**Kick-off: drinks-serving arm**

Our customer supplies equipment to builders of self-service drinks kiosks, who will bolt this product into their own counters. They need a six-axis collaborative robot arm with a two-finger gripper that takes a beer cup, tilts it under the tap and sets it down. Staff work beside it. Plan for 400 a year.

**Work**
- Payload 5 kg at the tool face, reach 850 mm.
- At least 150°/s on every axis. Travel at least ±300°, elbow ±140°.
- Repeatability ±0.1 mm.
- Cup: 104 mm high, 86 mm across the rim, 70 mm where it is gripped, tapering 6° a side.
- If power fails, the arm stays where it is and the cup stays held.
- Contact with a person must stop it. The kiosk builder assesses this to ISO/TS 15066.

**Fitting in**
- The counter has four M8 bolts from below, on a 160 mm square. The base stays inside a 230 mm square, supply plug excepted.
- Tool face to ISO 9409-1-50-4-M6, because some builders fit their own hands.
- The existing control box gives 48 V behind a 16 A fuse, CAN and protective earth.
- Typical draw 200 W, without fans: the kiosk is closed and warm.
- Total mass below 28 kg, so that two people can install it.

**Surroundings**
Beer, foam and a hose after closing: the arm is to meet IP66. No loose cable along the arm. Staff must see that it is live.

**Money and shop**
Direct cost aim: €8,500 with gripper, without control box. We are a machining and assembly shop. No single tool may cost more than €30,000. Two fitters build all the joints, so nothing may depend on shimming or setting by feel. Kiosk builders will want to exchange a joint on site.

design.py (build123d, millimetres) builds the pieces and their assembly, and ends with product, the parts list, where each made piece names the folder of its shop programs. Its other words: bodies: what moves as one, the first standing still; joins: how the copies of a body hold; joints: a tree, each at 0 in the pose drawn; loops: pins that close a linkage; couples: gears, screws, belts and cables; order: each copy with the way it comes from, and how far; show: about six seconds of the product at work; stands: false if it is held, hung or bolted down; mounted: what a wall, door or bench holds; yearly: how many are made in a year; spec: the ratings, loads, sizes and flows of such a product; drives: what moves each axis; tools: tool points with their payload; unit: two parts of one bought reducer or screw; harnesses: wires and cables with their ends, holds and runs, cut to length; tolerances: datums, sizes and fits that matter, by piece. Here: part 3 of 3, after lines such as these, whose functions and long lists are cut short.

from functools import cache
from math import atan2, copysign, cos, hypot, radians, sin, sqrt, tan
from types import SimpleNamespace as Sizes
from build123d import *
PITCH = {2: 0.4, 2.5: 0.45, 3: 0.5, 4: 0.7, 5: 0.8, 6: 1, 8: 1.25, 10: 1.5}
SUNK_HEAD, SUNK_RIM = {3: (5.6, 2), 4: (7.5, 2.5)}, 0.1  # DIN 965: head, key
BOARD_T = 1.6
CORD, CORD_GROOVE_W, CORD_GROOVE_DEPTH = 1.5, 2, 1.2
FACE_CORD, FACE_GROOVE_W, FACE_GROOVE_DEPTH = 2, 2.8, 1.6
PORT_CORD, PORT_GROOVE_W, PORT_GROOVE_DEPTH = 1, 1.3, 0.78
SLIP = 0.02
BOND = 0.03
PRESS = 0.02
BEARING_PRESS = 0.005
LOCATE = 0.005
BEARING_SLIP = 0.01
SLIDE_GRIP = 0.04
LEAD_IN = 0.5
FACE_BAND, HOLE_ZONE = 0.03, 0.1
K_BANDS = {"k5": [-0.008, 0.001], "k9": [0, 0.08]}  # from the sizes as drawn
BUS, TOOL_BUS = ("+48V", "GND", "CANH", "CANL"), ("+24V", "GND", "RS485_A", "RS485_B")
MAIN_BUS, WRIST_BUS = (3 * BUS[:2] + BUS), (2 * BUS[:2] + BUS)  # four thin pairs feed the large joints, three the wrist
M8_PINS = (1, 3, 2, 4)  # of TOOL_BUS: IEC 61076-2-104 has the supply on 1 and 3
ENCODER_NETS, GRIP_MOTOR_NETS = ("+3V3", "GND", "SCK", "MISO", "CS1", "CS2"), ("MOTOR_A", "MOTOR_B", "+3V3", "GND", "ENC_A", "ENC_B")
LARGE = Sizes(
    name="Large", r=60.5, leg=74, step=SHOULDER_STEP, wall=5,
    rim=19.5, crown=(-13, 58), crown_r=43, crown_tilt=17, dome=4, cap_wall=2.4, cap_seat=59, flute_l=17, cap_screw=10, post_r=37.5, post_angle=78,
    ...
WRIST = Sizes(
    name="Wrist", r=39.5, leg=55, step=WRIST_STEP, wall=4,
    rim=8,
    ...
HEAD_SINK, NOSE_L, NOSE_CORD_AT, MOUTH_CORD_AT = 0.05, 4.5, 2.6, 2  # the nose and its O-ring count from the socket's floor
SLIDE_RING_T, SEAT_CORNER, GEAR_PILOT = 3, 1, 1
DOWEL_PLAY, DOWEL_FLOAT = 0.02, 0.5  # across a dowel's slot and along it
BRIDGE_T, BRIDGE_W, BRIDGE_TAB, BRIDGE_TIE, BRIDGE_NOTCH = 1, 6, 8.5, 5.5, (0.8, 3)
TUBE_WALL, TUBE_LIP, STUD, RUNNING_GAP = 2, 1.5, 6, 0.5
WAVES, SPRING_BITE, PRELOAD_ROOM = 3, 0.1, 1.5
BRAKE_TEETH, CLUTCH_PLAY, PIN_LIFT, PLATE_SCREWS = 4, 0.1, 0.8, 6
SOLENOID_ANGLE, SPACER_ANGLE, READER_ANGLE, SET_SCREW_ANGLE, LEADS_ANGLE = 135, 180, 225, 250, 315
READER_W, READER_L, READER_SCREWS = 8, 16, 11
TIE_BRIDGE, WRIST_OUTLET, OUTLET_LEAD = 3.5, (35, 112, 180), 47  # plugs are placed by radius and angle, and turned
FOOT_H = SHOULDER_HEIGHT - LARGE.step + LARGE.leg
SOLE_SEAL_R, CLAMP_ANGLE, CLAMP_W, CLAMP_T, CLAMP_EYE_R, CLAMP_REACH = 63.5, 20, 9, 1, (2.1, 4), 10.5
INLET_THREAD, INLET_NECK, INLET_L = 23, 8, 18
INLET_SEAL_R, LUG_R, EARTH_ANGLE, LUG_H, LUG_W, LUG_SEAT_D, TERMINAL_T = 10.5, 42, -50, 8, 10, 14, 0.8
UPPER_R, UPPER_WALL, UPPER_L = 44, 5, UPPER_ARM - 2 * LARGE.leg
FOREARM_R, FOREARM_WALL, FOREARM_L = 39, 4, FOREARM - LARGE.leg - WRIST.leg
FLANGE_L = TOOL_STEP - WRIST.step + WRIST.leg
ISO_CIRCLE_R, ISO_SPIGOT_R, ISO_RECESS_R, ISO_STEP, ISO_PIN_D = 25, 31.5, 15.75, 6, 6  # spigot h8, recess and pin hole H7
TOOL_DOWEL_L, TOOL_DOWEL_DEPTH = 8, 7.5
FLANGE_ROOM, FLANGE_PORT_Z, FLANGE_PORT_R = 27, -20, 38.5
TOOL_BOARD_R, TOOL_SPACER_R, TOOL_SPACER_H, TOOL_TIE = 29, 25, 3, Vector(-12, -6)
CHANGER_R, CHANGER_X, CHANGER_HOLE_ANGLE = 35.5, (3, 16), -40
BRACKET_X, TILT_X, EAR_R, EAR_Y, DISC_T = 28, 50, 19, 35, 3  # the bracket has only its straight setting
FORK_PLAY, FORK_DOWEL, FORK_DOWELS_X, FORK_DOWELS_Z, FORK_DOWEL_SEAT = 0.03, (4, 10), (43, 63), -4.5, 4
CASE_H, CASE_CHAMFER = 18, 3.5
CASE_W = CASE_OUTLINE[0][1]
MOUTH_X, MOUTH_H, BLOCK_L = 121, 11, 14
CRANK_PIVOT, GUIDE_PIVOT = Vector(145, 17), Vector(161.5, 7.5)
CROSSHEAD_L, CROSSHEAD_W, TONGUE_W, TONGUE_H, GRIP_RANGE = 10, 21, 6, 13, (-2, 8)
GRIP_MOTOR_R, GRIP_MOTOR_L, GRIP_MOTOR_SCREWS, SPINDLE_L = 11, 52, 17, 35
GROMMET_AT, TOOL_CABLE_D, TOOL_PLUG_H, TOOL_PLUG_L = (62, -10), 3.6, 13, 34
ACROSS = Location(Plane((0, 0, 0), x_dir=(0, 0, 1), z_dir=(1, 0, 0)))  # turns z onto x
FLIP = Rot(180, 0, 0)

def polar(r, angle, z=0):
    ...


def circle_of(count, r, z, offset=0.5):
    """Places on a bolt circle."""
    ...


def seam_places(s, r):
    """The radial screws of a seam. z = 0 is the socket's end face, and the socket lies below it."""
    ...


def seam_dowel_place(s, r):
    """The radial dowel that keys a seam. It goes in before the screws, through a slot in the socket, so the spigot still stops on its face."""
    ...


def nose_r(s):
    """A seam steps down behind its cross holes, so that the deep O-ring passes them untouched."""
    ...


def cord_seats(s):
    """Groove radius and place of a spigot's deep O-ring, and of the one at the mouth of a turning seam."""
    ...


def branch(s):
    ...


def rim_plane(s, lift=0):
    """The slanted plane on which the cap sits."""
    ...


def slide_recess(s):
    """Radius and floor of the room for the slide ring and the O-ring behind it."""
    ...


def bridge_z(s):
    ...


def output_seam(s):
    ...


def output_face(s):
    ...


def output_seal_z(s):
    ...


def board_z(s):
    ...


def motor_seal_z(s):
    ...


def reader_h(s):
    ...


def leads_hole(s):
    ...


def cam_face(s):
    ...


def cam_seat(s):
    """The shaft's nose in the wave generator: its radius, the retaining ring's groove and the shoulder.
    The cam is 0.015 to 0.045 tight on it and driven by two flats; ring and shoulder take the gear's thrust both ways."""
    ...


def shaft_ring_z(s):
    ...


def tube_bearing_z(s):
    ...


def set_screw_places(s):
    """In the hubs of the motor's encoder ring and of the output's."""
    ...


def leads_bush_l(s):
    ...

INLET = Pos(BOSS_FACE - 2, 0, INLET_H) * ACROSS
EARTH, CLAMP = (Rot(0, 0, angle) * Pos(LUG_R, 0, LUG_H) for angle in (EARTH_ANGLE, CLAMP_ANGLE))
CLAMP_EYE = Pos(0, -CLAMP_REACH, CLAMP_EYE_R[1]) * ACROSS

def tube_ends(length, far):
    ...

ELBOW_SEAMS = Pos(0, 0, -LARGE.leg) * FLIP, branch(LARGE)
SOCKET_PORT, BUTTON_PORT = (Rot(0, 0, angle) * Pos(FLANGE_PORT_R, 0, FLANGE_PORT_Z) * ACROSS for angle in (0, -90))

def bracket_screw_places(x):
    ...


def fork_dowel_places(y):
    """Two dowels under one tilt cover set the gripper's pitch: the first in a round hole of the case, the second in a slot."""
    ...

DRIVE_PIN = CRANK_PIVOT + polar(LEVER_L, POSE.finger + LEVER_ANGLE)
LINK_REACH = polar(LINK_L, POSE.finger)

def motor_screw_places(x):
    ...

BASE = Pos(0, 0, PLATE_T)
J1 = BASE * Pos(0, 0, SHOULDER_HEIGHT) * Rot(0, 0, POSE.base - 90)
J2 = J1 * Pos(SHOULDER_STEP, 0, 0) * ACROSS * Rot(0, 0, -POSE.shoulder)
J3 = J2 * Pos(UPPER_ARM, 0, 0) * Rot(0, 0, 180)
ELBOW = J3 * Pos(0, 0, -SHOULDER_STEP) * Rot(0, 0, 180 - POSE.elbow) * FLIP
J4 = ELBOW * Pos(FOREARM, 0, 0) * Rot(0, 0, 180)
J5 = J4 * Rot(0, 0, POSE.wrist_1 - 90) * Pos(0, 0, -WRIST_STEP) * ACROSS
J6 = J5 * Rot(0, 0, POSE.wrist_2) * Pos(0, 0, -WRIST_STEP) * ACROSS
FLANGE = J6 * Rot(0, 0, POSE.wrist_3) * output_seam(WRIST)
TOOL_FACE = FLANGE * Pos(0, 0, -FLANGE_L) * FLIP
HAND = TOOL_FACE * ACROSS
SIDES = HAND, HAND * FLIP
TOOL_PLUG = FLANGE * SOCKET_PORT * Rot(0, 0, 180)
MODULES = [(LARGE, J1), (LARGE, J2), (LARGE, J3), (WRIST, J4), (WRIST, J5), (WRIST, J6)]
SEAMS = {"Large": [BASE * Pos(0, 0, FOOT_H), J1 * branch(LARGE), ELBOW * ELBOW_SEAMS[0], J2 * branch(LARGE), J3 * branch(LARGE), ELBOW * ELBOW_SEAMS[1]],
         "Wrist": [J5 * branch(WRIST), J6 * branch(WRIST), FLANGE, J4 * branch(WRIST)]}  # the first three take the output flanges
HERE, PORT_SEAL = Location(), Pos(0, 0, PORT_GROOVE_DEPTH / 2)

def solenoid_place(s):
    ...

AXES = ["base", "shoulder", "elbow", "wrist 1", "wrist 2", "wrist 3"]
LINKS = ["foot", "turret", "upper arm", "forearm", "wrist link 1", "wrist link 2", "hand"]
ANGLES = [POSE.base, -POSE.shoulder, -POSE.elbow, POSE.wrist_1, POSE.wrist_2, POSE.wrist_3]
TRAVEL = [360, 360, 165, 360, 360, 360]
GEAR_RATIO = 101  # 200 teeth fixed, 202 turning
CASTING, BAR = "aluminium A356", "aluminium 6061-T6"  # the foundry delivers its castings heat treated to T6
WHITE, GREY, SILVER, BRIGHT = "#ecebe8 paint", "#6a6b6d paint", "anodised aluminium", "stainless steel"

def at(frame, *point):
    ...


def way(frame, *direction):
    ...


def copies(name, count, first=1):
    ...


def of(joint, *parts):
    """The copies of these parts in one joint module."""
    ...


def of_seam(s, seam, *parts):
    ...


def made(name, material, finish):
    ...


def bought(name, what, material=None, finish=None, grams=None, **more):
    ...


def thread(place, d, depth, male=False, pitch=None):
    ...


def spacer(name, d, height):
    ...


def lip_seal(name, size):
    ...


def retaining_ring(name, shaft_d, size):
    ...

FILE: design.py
def module_pieces(s, gear, gear_grams, motor, motor_grams, bearing, bearing_grams, tube_bearing, brake, clutch, solenoid_grams):
    n, steel = s.name, ("bearing steel 100Cr6", "steel")
    solenoid, encoder = f"pin brake solenoid 12 V 2 W, spring applied, for {brake} N m", f"magnetic ring encoder {2 * s.code_r} mm"
    hubs, cone_l = [thread(place, *s.set_screw) for place in set_screw_places(s)], (SUNK_HEAD[s.bolt][0] - s.bolt) / 2 + SUNK_RIM
    cords = [f"ORING {2 * r:g}x{CORD}" for r, _ in cord_seats(s)]
    return {
        **made(f"{n} housing", CASTING, WHITE), **made(f"{n} cap", "PC", "#38373b plastic"),
        **made(f"{n} cap gasket", "foam", "black rubber"), **made(f"{n} seam ring", "rubber NBR", "black rubber"),
        **made(f"{n} slide ring", "PTFE", "black plastic"),
        **made(f"{n} output flange", *(("steel C45", "blackened steel") if s is LARGE else (BAR, SILVER))),
        **made(f"{n} cable tube", "stainless steel 304", "stainless steel"), **made(f"{n} motor housing", BAR, "aluminium"),
        **made(f"{n} rear plate", BAR, "aluminium"), **made(f"{n} motor shaft", "alloy steel 42CrMo4", "steel"),
        **made(f"{n} brake hub", "phosphor bronze", "bronze"), **made(f"{n} brake ring", "alloy steel 42CrMo4", "blackened steel"),
        **made(f"{n} preload ring", "phosphor bronze", "bronze"), **made(f"{n} drive board", "FR4", "green plastic"),
        **made(f"{n} cable bridge", "aluminium 5052-H32", "aluminium"),
        **bought(f"{n} output bearing outer", gear, *steel, gear_grams[0]),
        **bought(f"{n} output bearing inner", gear, *steel, gear_grams[1],
                 threads=[thread(place * FLIP, s.bolt, 9) for place in circle_of(s.output_bolts, s.output_r, s.gear_z[1] - 0.5)]),
        **bought(f"{n} flexspline", gear, *steel, gear_grams[2]), **bought(f"{n} circular spline", gear, *steel, gear_grams[3]),
        **bought(f"{n} wave generator", gear, *steel, gear_grams[4]),
        **retaining_ring(f"{n} retaining ring", 2 * cam_seat(s)[0], s.cam_ring), **retaining_ring(f"{n} shaft retaining ring", s.bearing[0], s.shaft_ring),
        **lip_seal(f"{n} motor lip seal", s.motor_seal), **lip_seal(f"{n} output lip seal", s.output_seal),  # they keep the gear's grease from brake and encoders
        **bought(f"{n} stator", motor, "electrical steel M270-35A", "copper", motor_grams[0]), **bought(f"{n} rotor", motor, "steel C45", "nickel", motor_grams[1]),
        **bought(f"{n} bearing inner", bearing, *steel, bearing_grams[0]), **bought(f"{n} bearing outer", bearing, *steel, bearing_grams[1]),
        **bought(f"{n} tube bearing inner", tube_bearing, *steel, s.tube_bearing[0] / 10), **bought(f"{n} tube bearing outer", tube_bearing, *steel, s.tube_bearing[1] / 10),
        **bought(f"{n} wave washer", f"wave spring for a {s.bearing[1]} mm bearing, free height 2.7, 25 N at {PRELOAD_ROOM}", "spring steel", "steel", s.bearing[1] / 60, flexible=True),
        **bought(f"{n} brake spring", "wave spring {} x {} x {}, ".format(*s.clutch_spring) + clutch, "spring steel", "steel", round(6 * s.clutch_spring[2] ** 2, 1), flexible=True),
        **bought(f"{n} brake washer", f"shim ring {2 * s.seat_r:g} x {s.clutch_spring[1]} x 1", "spring steel", "steel", round(s.clutch_spring[1] ** 2 / 260, 1)),
        **bought(f"{n} brake solenoid", solenoid, "steel C45", "zinc steel", solenoid_grams, threads=[thread(HERE, s.solenoid[2], s.plate_z[2] - s.plate_z[0], True)]),
        **bought(f"{n} brake pin", solenoid, *steel, solenoid_grams / 6),
        **bought(f"{n} motor encoder ring", f"{encoder}, absolute ring on a hub, 17 bits", "stainless steel 430", "black plastic", 3 * s.code_r - 29, threads=[hubs[0]]),
        **bought(f"{n} output encoder ring", f"{encoder}, absolute ring on a hub, 19 bits", "stainless steel 430", "black plastic", 3 * s.code_r - 30, threads=[hubs[1]]),
        **bought(f"{n} encoder reader", f"{encoder}, dual read head with a batteryless turn counter, SPI, 3.3 V", "PBT-GF30", "#4a3a32 plastic", 3),
        **spacer(f"{n} spacer", s.post, s.spacer_h), **spacer(f"{n} post", s.post, s.post_h),
        **bought(f"{n} O-ring", cords[0]), **bought(f"{n} mouth O-ring", cords[1]), **bought(f"{n} slide O-ring", f"ORING {2 * (s.gear_r + LEAD_IN):g}x{FACE_CORD}"),
        **bought(f"{n} cable bush", f"push-in cable bush for a {2 * (s.tube_r - TUBE_WALL):g} mm bore", "PA6", "white plastic", round(s.tube_r / 25, 1)),
        **bought(f"{n} leads bush", f"flanged insulating sleeve {s.leads_hole} x {leads_bush_l(s):g}", "PA6", "white plastic", 0.1),
        **bought(f"{n} seam screw", f"countersunk screw DIN 965 M{s.bolt}x{s.seam_screw}, six-lobe, 8.8", "bolt steel 23MnB4", "zinc steel", round(s.bolt ** 2 * s.seam_screw / 160, 1),
                 threads=[thread(Pos(0, 0, -cone_l), s.bolt, s.seam_screw - cone_l, True)]),
        **bought(f"{n} seam dowel", "pull dowel DIN 7979 {} m6 x {}".format(*s.seam_dowel), *steel, round(s.seam_dowel[0] ** 2 * s.seam_dowel[1] / 190, 1)),
        **bought(f"{n} cap washer", f"NYLON M{s.post}", finish="black plastic"),
        **bought(f"{n} case screw", f"ISO4762 M{s.bolt}x{s.case_screw}"), **bought(f"{n} output screw", f"ISO4762 M{s.bolt}x{s.output_screw}"),
        **bought(f"{n} plate screw", "ISO4762 M{}x{}".format(*s.plate_screw)), **bought(f"{n} set screw", "ISO4026 M{}x{}".format(*s.set_screw)),
        **bought(f"{n} reader screw", "ISO4762 M2x6"), **bought(f"{n} board screw", f"ISO7380 M{s.post}x8"),
        **bought(f"{n} cap screw", f"ISO7380 M{s.post}x{s.cap_screw}", finish=BRIGHT)}


CHANGER = "manual quick tool changer, ISO 9409-1-50-4-M6"
GRIP_DRIVE = "spindle drive: planetary gear motor 24 V 15 W, 22 mm, 16:1, with encoder, 500 N thrust bearings and M6 lead screw"
JAWS = ["Cup jaw-1", "Cup jaw mirrored-1"]
PIECES = {
    **made("Mounting plate", BAR, SILVER), **made("Foot", CASTING, WHITE), **made("Upper tube", CASTING, GREY),
    **made("Elbow", CASTING, WHITE), **made("Forearm tube", CASTING, GREY),
    **bought("Foot dowel", "ISO2338 6x16"), **bought("Foot washer", "ISO7089 M8", finish=BRIGHT), **bought("Foot screw", "ISO4762 M8x35", finish=BRIGHT),
    **bought("Foot O-ring", f"ORING {2 * SOLE_SEAL_R:g}x{FACE_CORD}"), **bought("Base socket screw", "ISO7380 M2.5x8"), **bought("Earth screw", "ISO7380 M4x8"),
    **bought("Base socket O-ring", f"ORING {2 * INLET_SEAL_R:g}x{PORT_CORD}"), **bought("Port O-ring", f"ORING 8x{PORT_CORD}"),
    **bought("Base socket", "M23 flange socket, 7 poles, 20 A", "zinc", "nickel", 45, threads=[thread(Pos(0, 0, INLET_L), INLET_THREAD, INLET_L - INLET_NECK, True, 1)]),
    **bought("Base plug", "M23 cable plug, 7 poles, 20 A", "PA6-GF30", "black plastic", 70, threads=[thread(Pos(0, 0, INLET_L), INLET_THREAD, INLET_L - 5, False, 1)]),
    **bought("Cable clamp", "rubber-lined P-clip DIN 3016, 4 x 9", "steel DC01", "zinc steel", 3), **bought("Cable clamp screw", "ISO7380 M4x8"),
    **module_pieces(LARGE, "strain wave reducer size 25, 100:1, hat type, high-torque grade, with crossed roller bearing", (365, 465, 110, 170, 200),
                    "frameless brushless servo motor 48 V 400 W, 1.6 N m at 8 A, 80 x 25", (600, 250), "thin ball bearing 6805-ZZ", (8, 14), "thin ball bearing 6703-ZZ",
                    1.8, "free height 3.7, 270 N at 2", 24),
    **module_pieces(WRIST, "strain wave reducer size 14, 100:1, hat type, high-torque grade, with crossed roller bearing", (150, 132, 38, 46, 44),
                    "frameless brushless servo motor 48 V 100 W, 50 x 12", (115, 42), "thin ball bearing 6803-ZZ", (3, 5), "thin ball bearing 6700-ZZ",
                    0.4, "free height 2.8, 88 N at 1.5", 6),
    **made("Tool flange", BAR, WHITE), **made("Tool board", "FR4", "green plastic"),
    **bought("Board sleeve", "spacer sleeve 2.7 x 5 x 3", "brass C360", "nickel", 0.4), **bought("Tool board screw", "ISO7380 M2.5x8"),
    **bought("Tool socket", "M8 panel socket, 4 poles, with leads", "brass C360", "nickel", 5, threads=[thread(HERE, 8, 6, True, 1), thread(Pos(0, 0, 7), 8, 5, True, 1)]),
    **bought("Tool plug", "M8 angled plug, 4 poles, moulded on its cable", "PA6", "black plastic", 6, threads=[thread(Pos(0, 0, 7), 8, 5, False, 1)]),
    **bought("Teach button", "sealed push button M8, with leads", "stainless steel 304", "stainless steel", 4, threads=[thread(HERE, 8, 6, True, 1)]),
    **bought("Tool dowel", f"ISO2338 {ISO_PIN_D}x{TOOL_DOWEL_L}"), **bought("Changer screw", "ISO4762 M6x10"),
    **bought("Changer base", CHANGER, BAR, SILVER, 60), **bought("Changer latch", CHANGER, "PA6-GF30", "black plastic", 5),
    **bought("Changer ring", CHANGER, BAR, "#6fb3dc paint", 135, threads=[thread(ACROSS.inverse() * place, 5, 10) for place in bracket_screw_places(CHANGER_X[1])]),
    **made("Gripper bracket", BAR, SILVER), **made("Tilt cover", BAR, SILVER), **made("Gripper case", BAR, SILVER), **made("Gripper lid", BAR, SILVER),
    **made("Gripper board", "FR4", "green plastic"), **made("Motor block", "acetal (POM)", "black plastic"), **made("Crosshead", "phosphor bronze", "bronze"),
    **made("Crank link", BAR, SILVER), **made("Guide link", BAR, SILVER), **made("Link cover", "acetal (POM)", "black plastic"),
    **made("Finger", BAR, SILVER), **made("Cup jaw", "acetal (POM)", "black plastic"), **made("Cup jaw mirrored", "acetal (POM)", "black plastic"),
    **bought("Bracket screw", "ISO4762 M5x12"), **bought("Tilt screw", "ISO4762 M4x10"), **bought("Tilt cover screw", "ISO4762 M2x6", finish=BRIGHT),
    **bought("Fork dowel", "pull dowel DIN 7979 {} m6 x {}".format(*FORK_DOWEL), "bearing steel 100Cr6", "steel", 0.8),
    **bought("Gripper case screw", "ISO4762 M3x16"), **bought("Gripper board screw", "ISO7380 M2.5x8"), **bought("Gripper motor screw", "ISO4762 M3x12"),
    **bought("Gripper motor", GRIP_DRIVE, "steel C45", "steel", 105, threads=[thread(ACROSS.inverse() * place, 3, 5) for place in motor_screw_places(0)]),
    **bought("Gripper spindle", GRIP_DRIVE, "stainless steel 304", "steel", 9, threads=[thread(Pos(0, 0, SPINDLE_L), 6, SPINDLE_L - 4, True)]),
    **bought("Case pin", "ISO2338 4x30"), **bought("Crank pin", "ISO2338 3x20"), **bought("Knuckle pin", "ISO2338 4x20"), **bought("Jaw screw", "ISO7380 M4x12", finish=BRIGHT),
    **bought("Gripper board washer", "ISO7089 M2.5"), **bought("Grommet", "cable grommet for a 6 mm hole", "rubber EPDM", "grey rubber", 0.5),
    **bought("Cup", "beer cup 0.4 l", "PET", "clear", 12, prop=True)}


def finger_bodies(k, side):
    return {f"{side} crank": [*copies("Crank link", 2, 2 * k + 1), *copies("Crank pin", 3, 3 * k + 1), f"Link cover-{k + 1}", f"Knuckle pin-{2 * k + 1}"],
            f"{side} guide": [*copies("Guide link", 2, 2 * k + 1), f"Knuckle pin-{2 * k + 2}"],
            f"{side} finger": [f"Finger-{k + 1}", JAWS[k], *copies("Jaw screw", 2, 2 * k + 1)]}


def housing_link(joint):
    """The base and shoulder housings turn on their outputs; the others carry theirs."""
    return LINKS[joint + (joint < 2)]


def bodies():
    links = {name: [] for name in LINKS}
    links["foot"] += ["Mounting plate-1", "Foot-1"]
    links["upper arm"] += ["Upper tube-1", *of_seam(LARGE, 3), *of_seam(LARGE, 4)]
    links["forearm"] += ["Elbow-1", "Forearm tube-1", *of_seam(LARGE, 5), *of_seam(WRIST, 3)]
    links["hand"] += [
        *(f"{name}-1" for name in ("Tool flange", "Tool board", "Tool socket", "Tool plug", "Teach button", "Tool dowel", "Changer base", "Changer ring", "Changer latch",
                                   "Gripper bracket", "Gripper case", "Gripper lid", "Grommet", "Gripper board", "Motor block", "Gripper motor")),
        "Cup-1",
        *copies("Port O-ring", 2), *copies("Board sleeve", 5), *copies("Tool board screw", 3), *copies("Changer screw", 4), *copies("Bracket screw", 4), *copies("Tilt screw", 4),
        *copies("Fork dowel", 2), *copies("Tilt cover", 2), *copies("Tilt cover screw", 4), *copies("Gripper case screw", 4), *copies("Gripper board screw", 2),
        *copies("Gripper board washer", 2), *copies("Case pin", 6), *copies("Gripper motor screw", 2)]
    for k, (s, _) in enumerate(MODULES):
        links[housing_link(k)] += of(k, "housing", "cap", "cap gasket", "slide ring", "motor housing", "rear plate", "drive board", "output bearing outer", "flexspline",
                                     "stator", "bearing outer", "wave washer", "brake solenoid", "encoder reader", "spacer", "post", "case screw",
                                     "plate screw", "reader screw", "board screw", "cap screw", "cap washer", "slide O-ring", "leads bush", "motor lip seal", "cable bridge")
        motor_set_screw, output_set_screw = of(k, "set screw")
        links[LINKS[k + (k >= 2)]] += [*of(k, "output flange", "cable tube", "cable bush", "tube bearing inner", "output bearing inner", "circular spline", "output encoder ring",
                                           "output screw", "mouth O-ring", "output lip seal"), output_set_screw, *of_seam(s, k % 3)]
        links[f"{AXES[k]} rotor"] = [*of(k, "motor shaft", "rotor", "wave generator", "bearing inner", "brake hub", "preload ring", "brake spring", "brake washer",
                                         "tube bearing outer", "motor encoder ring", "retaining ring", "shaft retaining ring"), motor_set_screw]
        links[f"{AXES[k]} brake ring"] = of(k, "brake ring")
        links[f"{AXES[k]} brake pin"] = of(k, "brake pin")
    return {**links, "spindle": ["Gripper spindle-1"], "crosshead": ["Crosshead-1"], **finger_bodies(0, "left"), **finger_bodies(1, "right")}


def module_joins(k):
    """The front bearing slides into retaining compound; the rear one floats under its wave washer."""
    shaft, front, _ = of(k, "motor shaft", "bearing outer")
    return [*([*of(k, a, b), "glue"] for a, b in (("stator", "motor housing"), ("rotor", "motor shaft"), ("cable tube", "output flange"), ("cap gasket", "housing"),
                                                  ("leads bush", "rear plate"), ("brake washer", "rotor"))),
            *([copy, shaft, "press"] for copy in of(k, "bearing inner", "brake hub", "wave generator")),
            *([*of(k, a, b), "press"] for a, b in (("cable bush", "cable tube"), ("motor lip seal", "motor housing"), ("output lip seal", "output flange"), ("slide ring", "housing"))),
            [front, *of(k, "motor housing"), "glue"]]


SPIGOTS = {"Large": [*copies("Large output flange", 3), "Upper tube-1", "Upper tube-1", "Forearm tube-1"], "Wrist": [*copies("Wrist output flange", 3), "Forearm tube-1"]}

# Screws in metal are set with medium thread lock; only the cap screws go in dry.
JOINS = [*(join for k in range(6) for join in module_joins(k)),
         *([f"{size} seam dowel-{k}", spigot, "press"] for size, spigots in SPIGOTS.items() for k, spigot in enumerate(spigots, 1)),
         *([pin, "Mounting plate-1", "press"] for pin in copies("Foot dowel", 2)), ["Tool dowel-1", "Changer base-1", "press"],
         *([pin, "Gripper bracket-1", "press"] for pin in copies("Fork dowel", 2)), *([pin, "Gripper case-1", "press"] for pin in copies("Case pin", 6)),
         *([pin, link, "press"] for k in (0, 1) for link in copies("Crank link", 2, 2 * k + 1) for pin in (*copies("Crank pin", 3, 3 * k + 1), f"Knuckle pin-{2 * k + 1}")),
         *([f"Knuckle pin-{2 * k + 2}", link, "press"] for k in (0, 1) for link in copies("Guide link", 2, 2 * k + 1))]


def hinge(name, on, moves, frame, point=(0, 0, 0), **more):
    return {"name": name, "type": "hinge", "on": on, "moves": moves, "at": at(frame, *point), "axis": way(frame, 0, 0, 1), **more}


JOINTS = [
    *(hinge(AXES[k], LINKS[k], LINKS[k + 1], frame, (0, 0, (s.gear_z[1] + s.gear_z[2]) / 2), range=[-TRAVEL[k] - ANGLES[k], TRAVEL[k] - ANGLES[k]])
      for k, (s, frame) in enumerate(MODULES)),
    *(hinge(f"{AXES[k]} rotor", housing_link(k), f"{AXES[k]} rotor", frame, (0, 0, s.stack_z[0])) for k, (s, frame) in enumerate(MODULES)),
    *(hinge(f"{AXES[k]} clutch", f"{AXES[k]} rotor", f"{AXES[k]} brake ring", frame, (0, 0, s.brake_z[3]), holds_by=of(k, "preload ring", "brake ring"))
      for k, (s, frame) in enumerate(MODULES)),  # slips only in a hard stop
    *({"name": f"{AXES[k]} brake pin", "type": "slide", "on": housing_link(k), "moves": f"{AXES[k]} brake pin", "at": at(frame * solenoid_place(s), 0, 0, 0),
       "axis": way(frame, 0, 0, -1), "range": [0, s.brake_z[3] + PIN_LIFT - s.brake_z[2]], "holds_by": of(k, "brake solenoid", "brake pin")}
      for k, (s, frame) in enumerate(MODULES)),
    {"name": "grip", "type": "slide", "on": "hand", "moves": "crosshead", "at": at(HAND, DRIVE_PIN.X, 0, 0), "axis": way(HAND, 1, 0, 0), "range": GRIP_RANGE},
    hinge("spindle", "hand", "spindle", HAND * Pos(MOUTH_X, 0, 0) * ACROSS),
    *(joint for side, frame in zip(("left", "right"), SIDES) for joint in (
        hinge(f"{side} crank", "hand", f"{side} crank", frame, CRANK_PIVOT), hinge(f"{side} guide", "hand", f"{side} guide", frame, GUIDE_PIVOT),
        hinge(f"{side} finger", f"{side} crank", f"{side} finger", frame, CRANK_PIVOT + LINK_REACH)))]

LOOPS = [loop for side, frame in zip(("left", "right"), SIDES) for loop in (
    {"between": [f"{side} finger", f"{side} guide"], "at": at(frame, *(GUIDE_PIVOT + LINK_REACH)), "axis": way(frame, 0, 0, 1)},
    {"between": ["crosshead", f"{side} crank"], "type": "slot", "at": at(frame, *DRIVE_PIN), "axis": way(frame, 0, 0, 1), "along": way(frame, 0, 1, 0)})]


def put(names, frame=None, travel=0):
    """A step that brings copies in along a frame's z; a negative travel comes from below."""
    step = {"put": [names] if isinstance(names, str) else list(names)}
    return {**step, "from": way(frame, 0, 0, 1 if travel > 0 else -1), "travel": abs(travel)} if travel else step


def group(name, *steps):
    return {"group": name, "steps": list(steps)}

def stretch_on(names):
    return {"put": names, "in_place": "wound"}  # rubber rings are stretched into their grooves


def module_steps(k):
    s, frame = MODULES[k]
    name = AXES[k]
    set_screws = [put(screw, frame * place, 6) for screw, place in zip(of(k, "set screw"), set_screw_places(s))]
    return [
        group(f"{name} magnets", put(of(k, "motor shaft")), put(of(k, "rotor"), frame, 60), put(of(k, "brake washer"), frame, 40)),
        # The hub stands on its flange with the rings and the spring round it, and the shaft is pressed down into it.
        group(f"{name} shaft", put(of(k, "brake hub")), *(put(of(k, part), frame, -15) for part in ("brake ring", "preload ring", "brake spring")), put(f"@{name} magnets", frame, -40),
              put(of(k, "bearing inner", "bearing outer")[::2], frame, -40), put(of(k, "shaft retaining ring"), frame, -40), put(of(k, "bearing inner", "bearing outer")[1::2], frame, 25)),
        # A fixture turns the stator's leads to their sleeve while it is bonded, and a mandrel through the shaft guides the magnets in.
        group(f"{name} motor", put(of(k, "motor housing")), put(of(k, "motor lip seal"), frame, -10), put(of(k, "stator"), frame, 50), put(f"@{name} shaft", frame, 90),
              put(of(k, "wave washer"), frame, 15), put(of(k, "rear plate"), frame, 25), put(of(k, "plate screw", "leads bush"), frame, 25), put(of(k, "motor encoder ring"), frame, 15), set_screws[0],
              put(of(k, "brake solenoid", "brake pin"), frame, 20), put(of(k, "encoder reader"), frame, 20), put(of(k, "reader screw"), frame, 20), put(of(k, "spacer"), frame, 25)),
        group(f"{name} output", put(of(k, "output flange")), put(of(k, "output lip seal"), frame, 15), put(of(k, "cable tube"), frame, 15),
              stretch_on([*of_seam(s, k % 3, "O-ring"), *of(k, "mouth O-ring")])),
        group(f"{name} joint", put(of(k, "housing")), put(f"@{name} motor", frame, -110),
              put(of(k, "output bearing outer", "output bearing inner", "flexspline", "circular spline", "wave generator"), frame, -40),  # its cam is pressed on first, against a prop under the shaft
              put(of(k, "retaining ring"), frame, -15), put(of(k, "case screw"), frame, -50), put(of(k, "slide O-ring"), frame, -10), put(of(k, "slide ring"), frame, -10),
              put(f"@{name} output", frame, -120), put(of(k, "output screw"), frame, -30), put(of(k, "tube bearing inner", "tube bearing outer"), frame, 50),
              put(of(k, "output encoder ring"), frame, 50), set_screws[1], {"put": of(k, "drive board"), "path": [way(frame, 0, 0, 4), way(frame, -60, 0, 50)]},
              put(of(k, "cable bush"), frame, 20), put(of(k, "board screw", "post")[:3], frame, 40), put(of(k, "cable bridge"), frame, 30), put(of(k, "post")[2:], frame, 30),
              put(of(k, "cap gasket"), frame * rim_plane(s).location, 80))]


def seam_steps(s, seam):
    frame, places = SEAMS[s.name][seam], [seam_dowel_place(s, s.socket_r), *seam_places(s, s.socket_r)]
    return [*(put(fastener, frame * place, 14) for fastener, place in zip(of_seam(s, seam, "seam dowel", "seam screw"), places)),
            stretch_on(of_seam(s, seam, "seam ring"))]


def tube_group(name, *o_rings):
    return group(name.lower(), put(f"{name}-1"), stretch_on([copy for seal in o_rings for copy in seal]))


ALONG_TOOL, LEFT = HAND * ACROSS, HAND * Rot(-90, 0, 0)
ORDER = [
    *(step for k in range(6) for step in module_steps(k)),
    tube_group("Upper tube", of_seam(LARGE, 3, "O-ring"), of_seam(LARGE, 4, "O-ring")),
    tube_group("Forearm tube", of_seam(LARGE, 5, "O-ring"), of_seam(WRIST, 3, "O-ring")),
    group("tool flange", put("Tool flange-1"), put("Port O-ring-1", FLANGE * SOCKET_PORT, 10), put("Tool socket-1", FLANGE * SOCKET_PORT, 10),
          put("Port O-ring-2", FLANGE * BUTTON_PORT, 10), put("Teach button-1", FLANGE * BUTTON_PORT, 10),
          put(copies("Board sleeve", 3), FLANGE, 30), put("Tool board-1", FLANGE, 30), put(copies("Tool board screw", 3), FLANGE, 40)),
    group("changer", put(["Changer base-1", "Changer ring-1", "Changer latch-1"]), put("Tool dowel-1", TOOL_FACE, -15)),
    group("inlet", put("Base socket-1"), put("Base socket O-ring-1", INLET, -20)),  # its wires are soldered here, on the bench, and go through the bore ahead of it
    group("grip drive", put("Motor block-1"), put(["Gripper motor-1", "Gripper spindle-1"], ALONG_TOOL, -40), put(copies("Gripper motor screw", 2), ALONG_TOOL, 40),
          put("Crosshead-1", ALONG_TOOL, 20)),
    group("gripper", put("Gripper case-1"), put(copies("Case pin", 6), HAND, 20), put(copies("Board sleeve", 2, 4), HAND, 20), put("Gripper board-1", HAND, 20),
          put(copies("Gripper board washer", 2), HAND, 25), put(copies("Gripper board screw", 2), HAND, 25),
          put(["Crank link-1", "Crank link-4", "Guide link-1", "Guide link-4"], HAND, 30), put("@grip drive", HAND, 30),
          put([*copies("Crank pin", 6), *copies("Knuckle pin", 4)], HAND, 30), put([*copies("Link cover", 2), *copies("Finger", 2)], HAND, 25),
          put(["Crank link-2", "Crank link-3", "Guide link-2", "Guide link-3"], HAND, 10), put("Gripper lid-1", HAND, 20), put("Grommet-1", HAND, 10),
          put(copies("Gripper case screw", 4), HAND, -30)),
    put("Mounting plate-1"), put(copies("Foot dowel", 2), BASE, 15), put("Foot O-ring-1", BASE, 15), put("Foot-1", BASE, 15),  # the ring comes in the foot's groove
    put(copies("Foot washer", 4), BASE, 80), put(copies("Foot screw", 4), BASE, 110),
    put("@inlet", INLET, 30), put(copies("Base socket screw", 4), INLET, 30), put("Base plug-1", INLET, 20),
    put("Earth screw-1", BASE, 100), put("Cable clamp-1", BASE, 100), put("Cable clamp screw-1", BASE, 100),
    put("@base joint", J1, 20), *seam_steps(LARGE, 0), put("@shoulder joint", J2, 20), *seam_steps(LARGE, 1),
    put("@upper tube", J2 * ACROSS, 20), *seam_steps(LARGE, 3), put("@elbow joint", J2 * ACROSS, 20), *seam_steps(LARGE, 4),
    put("Elbow-1", J3, -20), *seam_steps(LARGE, 2), put("@forearm tube", ELBOW * ACROSS, 20), *seam_steps(LARGE, 5),
    put("@wrist 1 joint", ELBOW * ACROSS, 20), *seam_steps(WRIST, 3), put("@wrist 2 joint", J4, -20), *seam_steps(WRIST, 0),
    put("@wrist 3 joint", J5, -20), *seam_steps(WRIST, 1), put("@tool flange", J6, -20), *seam_steps(WRIST, 2),
    *(put(of(k, part), frame, travel) for k, (_, frame) in enumerate(MODULES) for part, travel in (("cap", 105), ("cap washer", 25), ("cap screw", 25))),
    put("@changer", TOOL_FACE, 15), put(copies("Changer screw", 4), TOOL_FACE, 30),
    put("Gripper bracket-1", TOOL_FACE, 10), put(copies("Bracket screw", 4), TOOL_FACE, 65), put("@gripper", TOOL_FACE, 45), put(copies("Fork dowel", 2), LEFT, 20),
    *(put(names, LEFT, travel) for k, travel in enumerate((20, -20))
      for names in (copies("Tilt screw", 2, 2 * k + 1), f"Tilt cover-{k + 1}", copies("Tilt cover screw", 2, 2 * k + 1), JAWS[k], copies("Jaw screw", 2, 2 * k + 1))),
    put("Tool plug-1", TOOL_PLUG, 10), put("Cup-1", HAND, 70)]

# Supply: 48 V, the CAN bus and the protective earth come from the control box through the base socket. The arm takes 200 W as a rule; the controller
# shares 16 A (20 A for a second) among the joints, behind a slow 16 A fuse in the box. Four AWG22 pairs, each wire on a contact of its own, carry that to the elbow.
# There a 6.3 A fuse guards the forearm's AWG20 pair and the wrist's three AWG26 pairs: three drives at 1.5 A (14 N m at full speed) and 1.1 A for the tool board.
# CAN is a 120 ohm twisted pair from end to end, closed in the box and on the tool board. In the arm cable it has its own screen, earthed at the box.
# Twist: each joint's wires are tied at mid-travel, and lie free on its axis for 136 mm (wrist 100 mm), from the cable bridge to the output flange's mouth.
# A full turn gives 2640 degrees a metre where AWG22 bears 2990, and in the wrist 3570 where AWG26 bears 3950; the elbow's 165 degrees give its AWG20 1210 of 2550.
# Stop, category 1: the drives brake to rest, then the box's contactors open and the springs drop all six brake pins. The braking shunt lies on the arm's
# side of contactors and fuse. Should the cable part, each bridge shorts its windings once BUS_SENSE reads 54 V, so that no back EMF reaches the bus.
# Large motors take 8 A rated and 13.5 A for a second at peak, wrist motors 2 A and 3 A.
# Each drive board makes 12 V 0.6 A (gate drivers, brake) and 3.3 V 0.6 A (controller, encoders); the tool board switches 24 V for the gripper.
# That outlet gives 2 A: the controller reads its shunt and shuts the converter off above that, and F2, 2 A on the 24 V side, guards plugs and cable. F1 guards the 48 V side.
# Each motor: its board's bridge, J3. Each brake: Q7, J4. Bus: J1 from the cable tube, J2 from the branch, and at the elbow J6 to the wrist.
# Each encoder reader: SPI, J5. It counts turns without power too, so the limits that guard the wires hold after a joint was pushed by hand.
# Teach button: tool board J3. Tool socket: tool board J2, with an RS-485 line of its own. Gripper motor and encoder: gripper board U3, J2, fed at J1.
LEAD_COLOURS = ("red", "black", "white", "yellow", "green", "blue")
BUS_COLOURS, TOOL_COLOURS = dict(zip(BUS, ("red", "black", "yellow", "green"))), ("brown", "blue", "white", "black")
MAIN_AMPS, WRIST_AMPS, TOOL_AMPS, DATA_AMPS = 16, 1.5, 1.1, 0.05
PINS, FOREARM_PINS = range(1, 11), (1, 2, 7, 8)
INLET_BUS, INLET_PINS = BUS[:2] + BUS, (1, 2, 1, 2, 3, 4, 3, 4, 5, 6)  # of MAIN_BUS: a 2.5 mm2 solder cup takes two AWG22 wires


def on_board(copy, ref, **more):
    return {"board": copy, "ref": ref, **more}


def leads(copy, frame, point, out, row, pitch, by="lead"):
    return {"on": copy, "by": by, "at": at(frame, *point), "out": way(frame, *out), "row": way(frame, *row), "pitch": pitch}


def harness(name, after, start, end, length, points, wires, start_pins=PINS, end_pins=PINS):
    return {"name": name, "after": after, "ends": {"a": start, "b": end}, "runs": [["a", length, *points, "b"]],
            "wires": [[net, f"a.{start_pins[k]}", f"b.{end_pins[k]}", size, amps] for k, (net, size, amps) in enumerate(wires)]}


def lead_wires(nets, size, amps):
    return [(net, f"{size} {colour}", amps) for net, colour in zip(nets, LEAD_COLOURS)]


def bus_wires(nets, gauge, amps):
    return [(net, f"AWG26 PTFE flex twisted pair {BUS_COLOURS[net]}", DATA_AMPS) if "CAN" in net else
            (net, f"AWG{gauge} PTFE flex {BUS_COLOURS[net]}", round(amps / nets.count(net), 2)) for net in nets]


def wrist_amps(drives):
    return drives * WRIST_AMPS + TOOL_AMPS


def module_harnesses(k):
    """The leads of motor, brake and encoder reader go round the board's edge to their plugs."""
    s, frame = MODULES[k]
    board, stator, solenoid, reader = of(k, "drive board", "stator", "brake solenoid", "encoder reader")
    motor_side, brake_side, reader_side = (frame * Rot(0, 0, angle) for angle in (LEADS_ANGLE, SOLENOID_ANGLE, READER_ANGLE))
    plate, hole_r, after = s.plate_z[2], hypot(leads_hole(s).X, leads_hole(s).Y), of(k, "board screw")[0]
    winding = motor_side * Pos(hole_r, 0, s.stack_z[1] + s.winding)
    phases = {str(pin): at(winding, *polar(s.leads_hole / 5.8, 120 * pin)) for pin in (1, 2, 3)}

    def round_edge(side, height):
        return [at(side, s.board_r + 3, 0, board_z(s)), at(side, s.board_r, 0, board_z(s) + 0.6 * height), at(side, 0.86 * s.board_r, 0, board_z(s) + height)]
    return [
        harness(f"{AXES[k]} motor", after, {**leads(stator, winding, (0, 0, 0), (0, 0, 1), (0, 1, 0), s.leads_hole / 3.45), "pins": phases},
                on_board(board, "J3", fitted_in_place=True), s.lead_lengths[0],
                [at(motor_side, hole_r, 0, s.plate_z[0]), at(motor_side, hole_r, 0, plate + 1), *round_edge(motor_side, s.lead_h - 1)],
                lead_wires(("PHASE_U", "PHASE_V", "PHASE_W"), *(("AWG18 PTFE", 8) if s is LARGE else ("AWG24 PTFE", 2)))),
        harness(f"{AXES[k]} brake", after, leads(solenoid, brake_side, (s.pin_r + s.solenoid[0] / 2, 0, plate + s.solenoid[1] - 3), (1, 0, 0), (0, 1, 0), 1.2), on_board(board, "J4"),
                s.lead_lengths[1], round_edge(brake_side, 14), lead_wires(("+12V", "BRAKE"), "AWG28 PTFE", 0.17)),
        harness(f"{AXES[k]} encoder", after, leads(reader, reader_side, (s.code_r + 0.5 + READER_W, 0, plate + reader_h(s) - 2), (1, 0, 0), (0, 1, 0), 0.9), on_board(board, "J5"),
                s.lead_lengths[2], round_edge(reader_side, 14), lead_wires(ENCODER_NETS, "AWG30 PTFE", 0.05))]


def tie(copy, frame, point, along, **more):
    return {"tie": copy, "at": at(frame, *point), "along": way(frame, *Vector(along).normalized()), **more}


def bus_plug(k, ref, **more):
    return on_board(*of(k, "drive board"), ref, keyed="J1 and J2 carry the same nets and may be swapped", **more)


def tube_way(k):
    """From a joint's plug over to the tie on the cable bridge, and from there down the axis and out of the cable tube."""
    s, frame = MODULES[k]
    ref, (r, angle, _), lead = ("J6", WRIST_OUTLET, OUTLET_LEAD) if k == 2 else ("J1", s.tube_plug, s.tube_lead)
    return Sizes(end=bus_plug(k, ref, fitted_in_place=True), lead=lead, points=[at(frame, polar(r / 2, angle, board_z(s) + BOARD_T + s.lead_h + 1))],
                 tie=tie(*of(k, "cable bridge"), frame, (0, 0, bridge_z(s) + BRIDGE_TIE), (0, 0, -1), after=of(k, "post")[-1]),
                 onward=[at(frame, 0, 0, z) for z in (board_z(s), output_face(s))])


def branch_way(k):
    """From a joint's plug J2 to a tie on the board's edge, and on in a free loop into the branch."""
    s, frame = MODULES[k]
    edge, top = s.board_r + s.bundle_r, board_z(s) + BOARD_T
    return Sizes(end=bus_plug(k, "J2"), lead=s.branch_lead, points=[at(frame, s.board_r - 2, s.board_r / 4, top + s.lead_h / 2)],
                 tie=tie(*of(k, "drive board"), frame, (edge, 0, top), (0, -1, -0.6)), onward=[at(frame, edge + 2, -s.board_r / 4, top / 3)])


def bus_section(name, after, near, far, length, wires, *pins, **cover):
    """Held at both ends. Through a joint the fine-stranded power wires and the CAN pair lie loose, so that each twists by itself."""
    return {**harness(name, after, near.end, far.end, length, [], wires, *pins), "holds": {"near": near.tie, "far": far.tie},
            "runs": [["a", near.lead, *near.points, "near"], {"via": ["near", length, *near.onward, *far.onward[::-1], "far"], **cover},
                     ["far", far.lead, *far.points[::-1], "b"]]}


def inlet_cups(x):
    return {**leads("Base socket-1", BASE * INLET, (x, 0, -12), (0, 0, -1), (0, 1, 0), 2.8, "solder"), "after": "Base socket-1"}


INLET_WAY = Sizes(end=inlet_cups(0), lead=35, points=[], onward=[],
                  tie={"by": "Cable clamp-1", "at": at(BASE * CLAMP * CLAMP_EYE, 0, 0, 0), "along": way(BASE * CLAMP, -1, 0, 0), "after": "Cable clamp screw-1"})
TOOL_WAY = Sizes(end=on_board("Tool board-1", "J1", after="Tool board screw-3"), lead=16, points=[], onward=[],
                 tie=tie("Tool board-1", FLANGE, TOOL_TIE + (0, 0, TOOL_SPACER_H + BOARD_T + 2 - FLANGE_ROOM), (1, 0, 0), after="Tool board screw-3"))
ELBOW_WAY, FOREARM_WAY = tube_way(2), branch_way(3)
ELBOW_WAY.onward += [at(ELBOW, 15, 0, -15), at(ELBOW, LARGE.leg + 40, 0, 0)]
ELBOW_WAY.end["amps"] = FOREARM_WAY.end["amps"] = 6.5  # a Nano-Fit with two loaded contacts on AWG20
MAIN_WIRES = bus_wires(MAIN_BUS, 22, MAIN_AMPS)
FUSED_WIRES = [(net.replace("+48V", "+48V_WRIST>+48V"), *rest) for net, *rest in bus_wires(BUS, 20, wrist_amps(3))]
HARNESSES = [
    *(loom for k in range(6) for loom in module_harnesses(k)),
    harness("earth lead", "Earth screw-1", inlet_cups(-5), {"on": "Earth screw-1", "by": "ring M4", "at": at(BASE * EARTH, 0, 0, 0), "out": way(BASE * EARTH, 0, 1, 0), "row": [0, 0, 1]},
            52, [], [("PE", "2.5 mm2 flex green-yellow", 0)]),
    bus_section("foot bus", "@base joint", INLET_WAY, tube_way(0), 236, MAIN_WIRES, INLET_PINS),
    bus_section("turret bus", "@shoulder joint", branch_way(0), tube_way(1), 188, MAIN_WIRES),
    bus_section("upper arm bus", "@elbow joint", branch_way(1), branch_way(2), 395, MAIN_WIRES, cover="braid"),
    bus_section("forearm bus", "@wrist 1 joint", ELBOW_WAY, FOREARM_WAY, 580, FUSED_WIRES, PINS, FOREARM_PINS, cover="braid"),
    bus_section("wrist 1 bus", "@wrist 2 joint", tube_way(3), branch_way(4), 136, bus_wires(WRIST_BUS, 26, wrist_amps(2))),
    bus_section("wrist 2 bus", "@wrist 3 joint", tube_way(4), branch_way(5), 136, bus_wires(WRIST_BUS, 26, wrist_amps(1))),
    bus_section("tool bus", "@tool flange", tube_way(5), TOOL_WAY, 124, bus_wires(WRIST_BUS, 26, wrist_amps(0))),
    harness("tool socket", "Tool board screw-3", leads("Tool socket-1", FLANGE * SOCKET_PORT, (0, 0, -6), (0, 0, -1), (0, -1, 0), 1.4),
            on_board("Tool board-1", "J2", fitted_in_place=True), 22, [],
            [(net, f"AWG24 PTFE {colour}", amps) for net, colour, amps in zip(TOOL_BUS, TOOL_COLOURS, (2, 2, DATA_AMPS, DATA_AMPS))], M8_PINS),
    harness("teach button", "Tool board screw-3", leads("Teach button-1", FLANGE * BUTTON_PORT, (0, 0, -6), (0, 0, -1), (0, -1, 0), 1.4), on_board("Tool board-1", "J3"),
            19, [], lead_wires(("BUTTON", "GND"), "AWG28 PTFE", 0.01)),
    harness("gripper motor", "@grip drive", leads("Gripper motor-1", HAND, (MOUTH_X - GRIP_MOTOR_L, 2, 5), (-1, 0, 0), (0, -1, 0), 1), on_board("Gripper board-1", "J2"),
            28, [], lead_wires(GRIP_MOTOR_NETS, "AWG28 PTFE", 0.7)),
    {"name": "tool cable", "after": "Grommet-1",
     "ends": {"a": {"on": "Tool socket-1", "drawn": "Tool plug-1", "by": "M8 4", "at": at(TOOL_PLUG, 10, 0, TOOL_PLUG_H), "out": way(TOOL_PLUG, 1, 0, 0), "after": "Tool plug-1"},
              "b": {**on_board("Gripper board-1", "J1"), "fitted_in_place": True, "after": "@grip drive"}},
     "holds": {"grommet": {"by": "Grommet-1", "at": at(HAND, *GROMMET_AT, CASE_H), "along": way(HAND, 0, 0, -1)},
               "tag": {"at": at(HAND, 41, -7, 45), "along": way(HAND, 0.85, -0.2, -0.5)}},
     "runs": [["a", 56, at(HAND, 13, -1, 53), "tag"], {"via": ["tag", 38, "grommet"], "cover": "white shrink"}, ["grommet", 20.5, "b"]],
     "cables": [{"kind": "4x0.14 grey cable", "d": TOOL_CABLE_D, "from": "a", "to": "b",
                 "cores": [[net, str(m8_pin), str(pin), colour, 0.7] for pin, (net, m8_pin, colour) in enumerate(zip(TOOL_BUS, M8_PINS, TOOL_COLOURS), 1)]}]},
    {"name": "arm cable", "after": "Base plug-1",
     "ends": {"a": {"on": "Base socket-1", "drawn": "Base plug-1", "by": "M23 7", "at": at(BASE * INLET, 0, 0, 68), "out": [1, 0, 0]},
              "b": {"by": "open", "at": [290, 0, 5], "out": [-1, 0, 0]}},
     "runs": [["a", 146, "b"]],  # the first stretch of its 5 m
     "cables": [{"kind": "5x1.5 + 2x0.34 screened twisted pair, black hybrid cable", "d": 10.5, "from": "a", "to": "b",
                 "cores": [*([net, str(pin), str(pin), f"{BUS_COLOURS[net]} 1.5 mm2", MAIN_AMPS / 2] for pin, net in enumerate(INLET_BUS[:4], 1)),
                           *([net, str(pin), str(pin), f"{BUS_COLOURS[net]} 0.34 mm2", DATA_AMPS] for pin, net in enumerate(INLET_BUS[4:], 5)),
                           ["PE", "7", "7", "green-yellow 1.5 mm2", 0]]}]}]


def fits(datum=None, faces=(), holes=(), band=FACE_BAND, **sizes):
    """ISO fits, and the faces and holes that are placed from the datum and the first fit."""
    rounds = {tuple(point): {"size": K_BANDS.get(size, size)} for size, points in sizes.items() for point in points}
    for point in holes:
        rounds.setdefault(tuple(point), {})["position"] = HOLE_ZONE
    features = [*({"at": list(point), **limits} for point, limits in rounds.items()), *({"at": point, "place": band} for point in faces)]
    return {"general": "ISO 2768-mK", "features": features, **({"datums": [datum, features[0]["at"]]} if datum else {})}


def on_seam(s, seam, r, z):
    return at(seam, polar(r, 360 / s.seam_screws, z))


def socket_faces(s, seam):
    """A socket's floor and its end."""
    return [on_seam(s, seam, nose_r(s) - 1, -s.socket_depth), on_seam(s, seam, s.socket_r + 2, 0)]


def seam_rounds(s, seam, play=0):
    """The diameter that centres a seam, and the nose that seals it."""
    return [on_seam(s, seam, s.socket_r - play, -s.seam_at), on_seam(s, seam, nose_r(s) - 2 * play, NOSE_L - s.socket_depth - 0.7)]


def socket_rounds(s, seam):
    """With the end of the dowel's slot, which gives its width."""
    return [*seam_rounds(s, seam), at(seam * seam_dowel_place(s, s.socket_r + 2), (s.seam_dowel[0] + DOWEL_PLAY + DOWEL_FLOAT) / 2, 0, 0)]


def seam_screw_holes(s, seam, r):
    return [at(seam * place, 0, 0, 0) for place in seam_places(s, r)]


def socket_fits(s, seam, *more, holes=(), **sizes):
    floor, end = socket_faces(s, seam)
    return fits(floor, [end], [*holes, *(point for place in (seam, *more) for point in seam_screw_holes(s, place, s.socket_r + 0.5))],
                H8=[point for place in (seam, *more) for point in socket_rounds(s, place)], **sizes)


def spigot_fits(ends, grooves=1):
    rounds = [seam_rounds(s, seam, SLIP) for s, seam in ends]
    return {"h7": [fit for fit, _ in rounds], "h8": [nose for _, nose in rounds], "h9": [on_seam(s, seam, *seat) for s, seam in ends for seat in cord_seats(s)[:grooves]],
            "holes": [point for s, seam in ends for point in seam_screw_holes(s, seam, s.socket_r - 2)]}


def module_fits(s):
    shelf, seat_r, (slide_r, slide_z) = [s.gear_r - 1.2, 0, s.shelf_z[0]], s.bearing[1] / 2 + BEARING_SLIP, slide_recess(s)
    (cam_r, groove, _), journal_r = cam_seat(s), s.bearing[0] / 2 + BEARING_PRESS
    bearing_stops = [[journal_r + 0.5, 0, s.front_bearing_z + s.bearing[2]], [journal_r - 0.2, 0, shaft_ring_z(s)]]
    return {
        "housing": fits(shelf, [[slide_r - 1, 0, slide_z], *socket_faces(s, branch(s))], seam_screw_holes(s, branch(s), s.socket_r + 0.5),
                        H8=[[s.gear_r, 0, s.gear_z[2]], [slide_r, 0, slide_z - 1], *socket_rounds(s, branch(s))]),
        "slide ring": fits(k9=[[slide_r + SLIDE_GRIP, 0, s.leg - s.step + 1]]),
        "output flange": fits([s.spline_r - 1, 0, s.gear_z[0]], socket_faces(s, output_seam(s))[:1], **spigot_fits([(s, output_seam(s))], 2), H7=[[s.spline_r, 0, s.gear_z[0] + 1]],
                              H8=[[s.output_seal[1] / 2, 0, output_seal_z(s) + 1], [s.tube_r + BOND, 0, output_seal_z(s) - 2]]),
        "motor housing": fits([s.gear_r - 1.2, 0, s.gear_z[3]], [shelf], h6=[[s.race_r - LOCATE, 0, s.gear_z[3] - GEAR_PILOT / 2]], JS6=[[seat_r, 0, s.front_bearing_z + 2]],
                              H7=[[s.stator_r, 0, s.stack_z[1]]], H8=[[s.motor_seal[1] / 2, 0, motor_seal_z(s) - 1]]),
        "rear plate": fits(h6=[[s.stator_r - LOCATE, 0, s.plate_z[0] + 1]], JS6=[[seat_r, 0, s.plate_z[0] + 2]]), "brake hub": fits(H6=[[s.seat_r, 0, s.brake_z[1]]]),
        "motor shaft": fits(faces=[[0, side * s.cam_flat, groove + 2] for side in (1, -1)] + bearing_stops, k5=[[journal_r, 0, z + 2] for z in (s.front_bearing_z, s.plate_z[0])],
                            js5=[[cam_r + PRESS, 0, groove + 2], [s.seat_r + PRESS, 0, s.brake_z[1]]], h9=[[s.output_seal[0] / 2, 0, cam_face(s) - 1]],
                            h11=[[s.cam_ring[0] / 2, 0, groove - 0.5], [s.shaft_ring[0] / 2, 0, s.front_bearing_z - 0.5]], JS6=[[s.tube_bearing[1] / 2 + LOCATE, 0, tube_bearing_z(s) + 2]]),
        "cable tube": fits(js6=[[s.tube_bearing[0] / 2 - LOCATE, 0, tube_bearing_z(s) + 2]], h9=[[s.tube_r, 0, output_seal_z(s) - 2]])}


def tube_fits(length, far):
    return fits([LARGE.socket_r + 2, 0, 0], **spigot_fits(tube_ends(length, far)))


def fork_fits(half_width, dowels=()):
    return fits(faces=[[TILT_X, side * half_width, -1] for side in (1, -1)], holes=[at(place, 0, 0, 0) for place in dowels], band=FORK_PLAY / 2)


ISO_PIN = [ISO_CIRCLE_R, 0, 2 - FLANGE_L]
TOLERANCES = {
    "Foot": socket_fits(LARGE, Pos(0, 0, FOOT_H)), "Elbow": socket_fits(LARGE, *ELBOW_SEAMS),
    "Tool flange": socket_fits(WRIST, HERE, holes=[ISO_PIN], H7=[[ISO_RECESS_R, 0, 2 - FLANGE_L], ISO_PIN], h8=[[ISO_SPIGOT_R, 0, 2 - FLANGE_L]]),
    "Upper tube": tube_fits(UPPER_L, LARGE), "Forearm tube": tube_fits(FOREARM_L, WRIST),
    "Gripper bracket": fork_fits(CASE_W + FORK_PLAY, fork_dowel_places(CASE_W + 2)),
    "Gripper case": fork_fits(CASE_W, fork_dowel_places(CASE_W - 2)[:1]), "Gripper lid": fork_fits(CASE_W),
    **{f"{s.name} {part}": fit for s in (LARGE, WRIST) for part, fit in module_fits(s).items()}}

product = {
    "name": "Six-axis collaborative robot arm with cup gripper",
    "yearly": 400,
    "pieces": PIECES,
    "bodies": bodies(),
    "joins": JOINS,
    "joints": JOINTS,
    "loops": LOOPS,
    "couples": [*({"follows": f"{AXES[k]} rotor", "drive": AXES[k], "ratio": GEAR_RATIO * (-1 if k < 2 else 1), "between": of(k, "wave generator", "circular spline"), "unit": True}
                  for k in range(6)),
                {"follows": "spindle", "drive": "grip", "ratio": -360 / PITCH[6], "between": ["Gripper spindle-1", "Crosshead-1"]}],
    # Large joints: 1.6 N m x 101 x 0.75 (gear and lip seals) up to 2400 rpm; full speed is 3030 rpm, with the field weakened. The gear bears 140 N m on average and peaks of 204.
    # Wrist joints: their motors would give 24 N m, and the size 14 gear sets the limit: 14 N m on average and peaks of 36.
    "drives": [*({"joint": AXES[k], "by": of(k, "stator", "rotor"), "rated": 120 if s is LARGE else 14, "peak": 200 if s is LARGE else 36, "speed": 180, "brake": True}
                 for k, (s, _) in enumerate(MODULES)),
               {"joint": "grip", "by": ["Gripper motor-1", "Gripper spindle-1"], "rated": 300, "peak": 450, "speed": 8}],
    "tools": [{"on": "Tool flange-1", "at": at(TOOL_FACE, 0, 0, 0), "payload_kg": 5}],
    "harnesses": HARNESSES,
    "order": ORDER,
    "tolerances": TOLERANCES,
    "show": [{"move": {"base": -3, "shoulder": -11, "elbow": 2, "wrist 1": -9, "wrist 3": -30}, "seconds": 1.5},
             {"move": dict.fromkeys(AXES, 0), "seconds": 1.5},
             {"move": {"base": -100, "shoulder": 44.3, "elbow": -10, "wrist 1": 35.3, "wrist 2": -60, "wrist 3": 1.5}, "seconds": 2},
             {"move": {"grip": GRIP_RANGE[1]}, "seconds": 1}],
    "stands": False,
    "mounted": ["Mounting plate-1"],
    "spec": {"grams": 25200, "volts": 48, "watts": 200, "ip": 66},  # 22 kg of arm, the plate and the gripper; only the arm is sealed
}
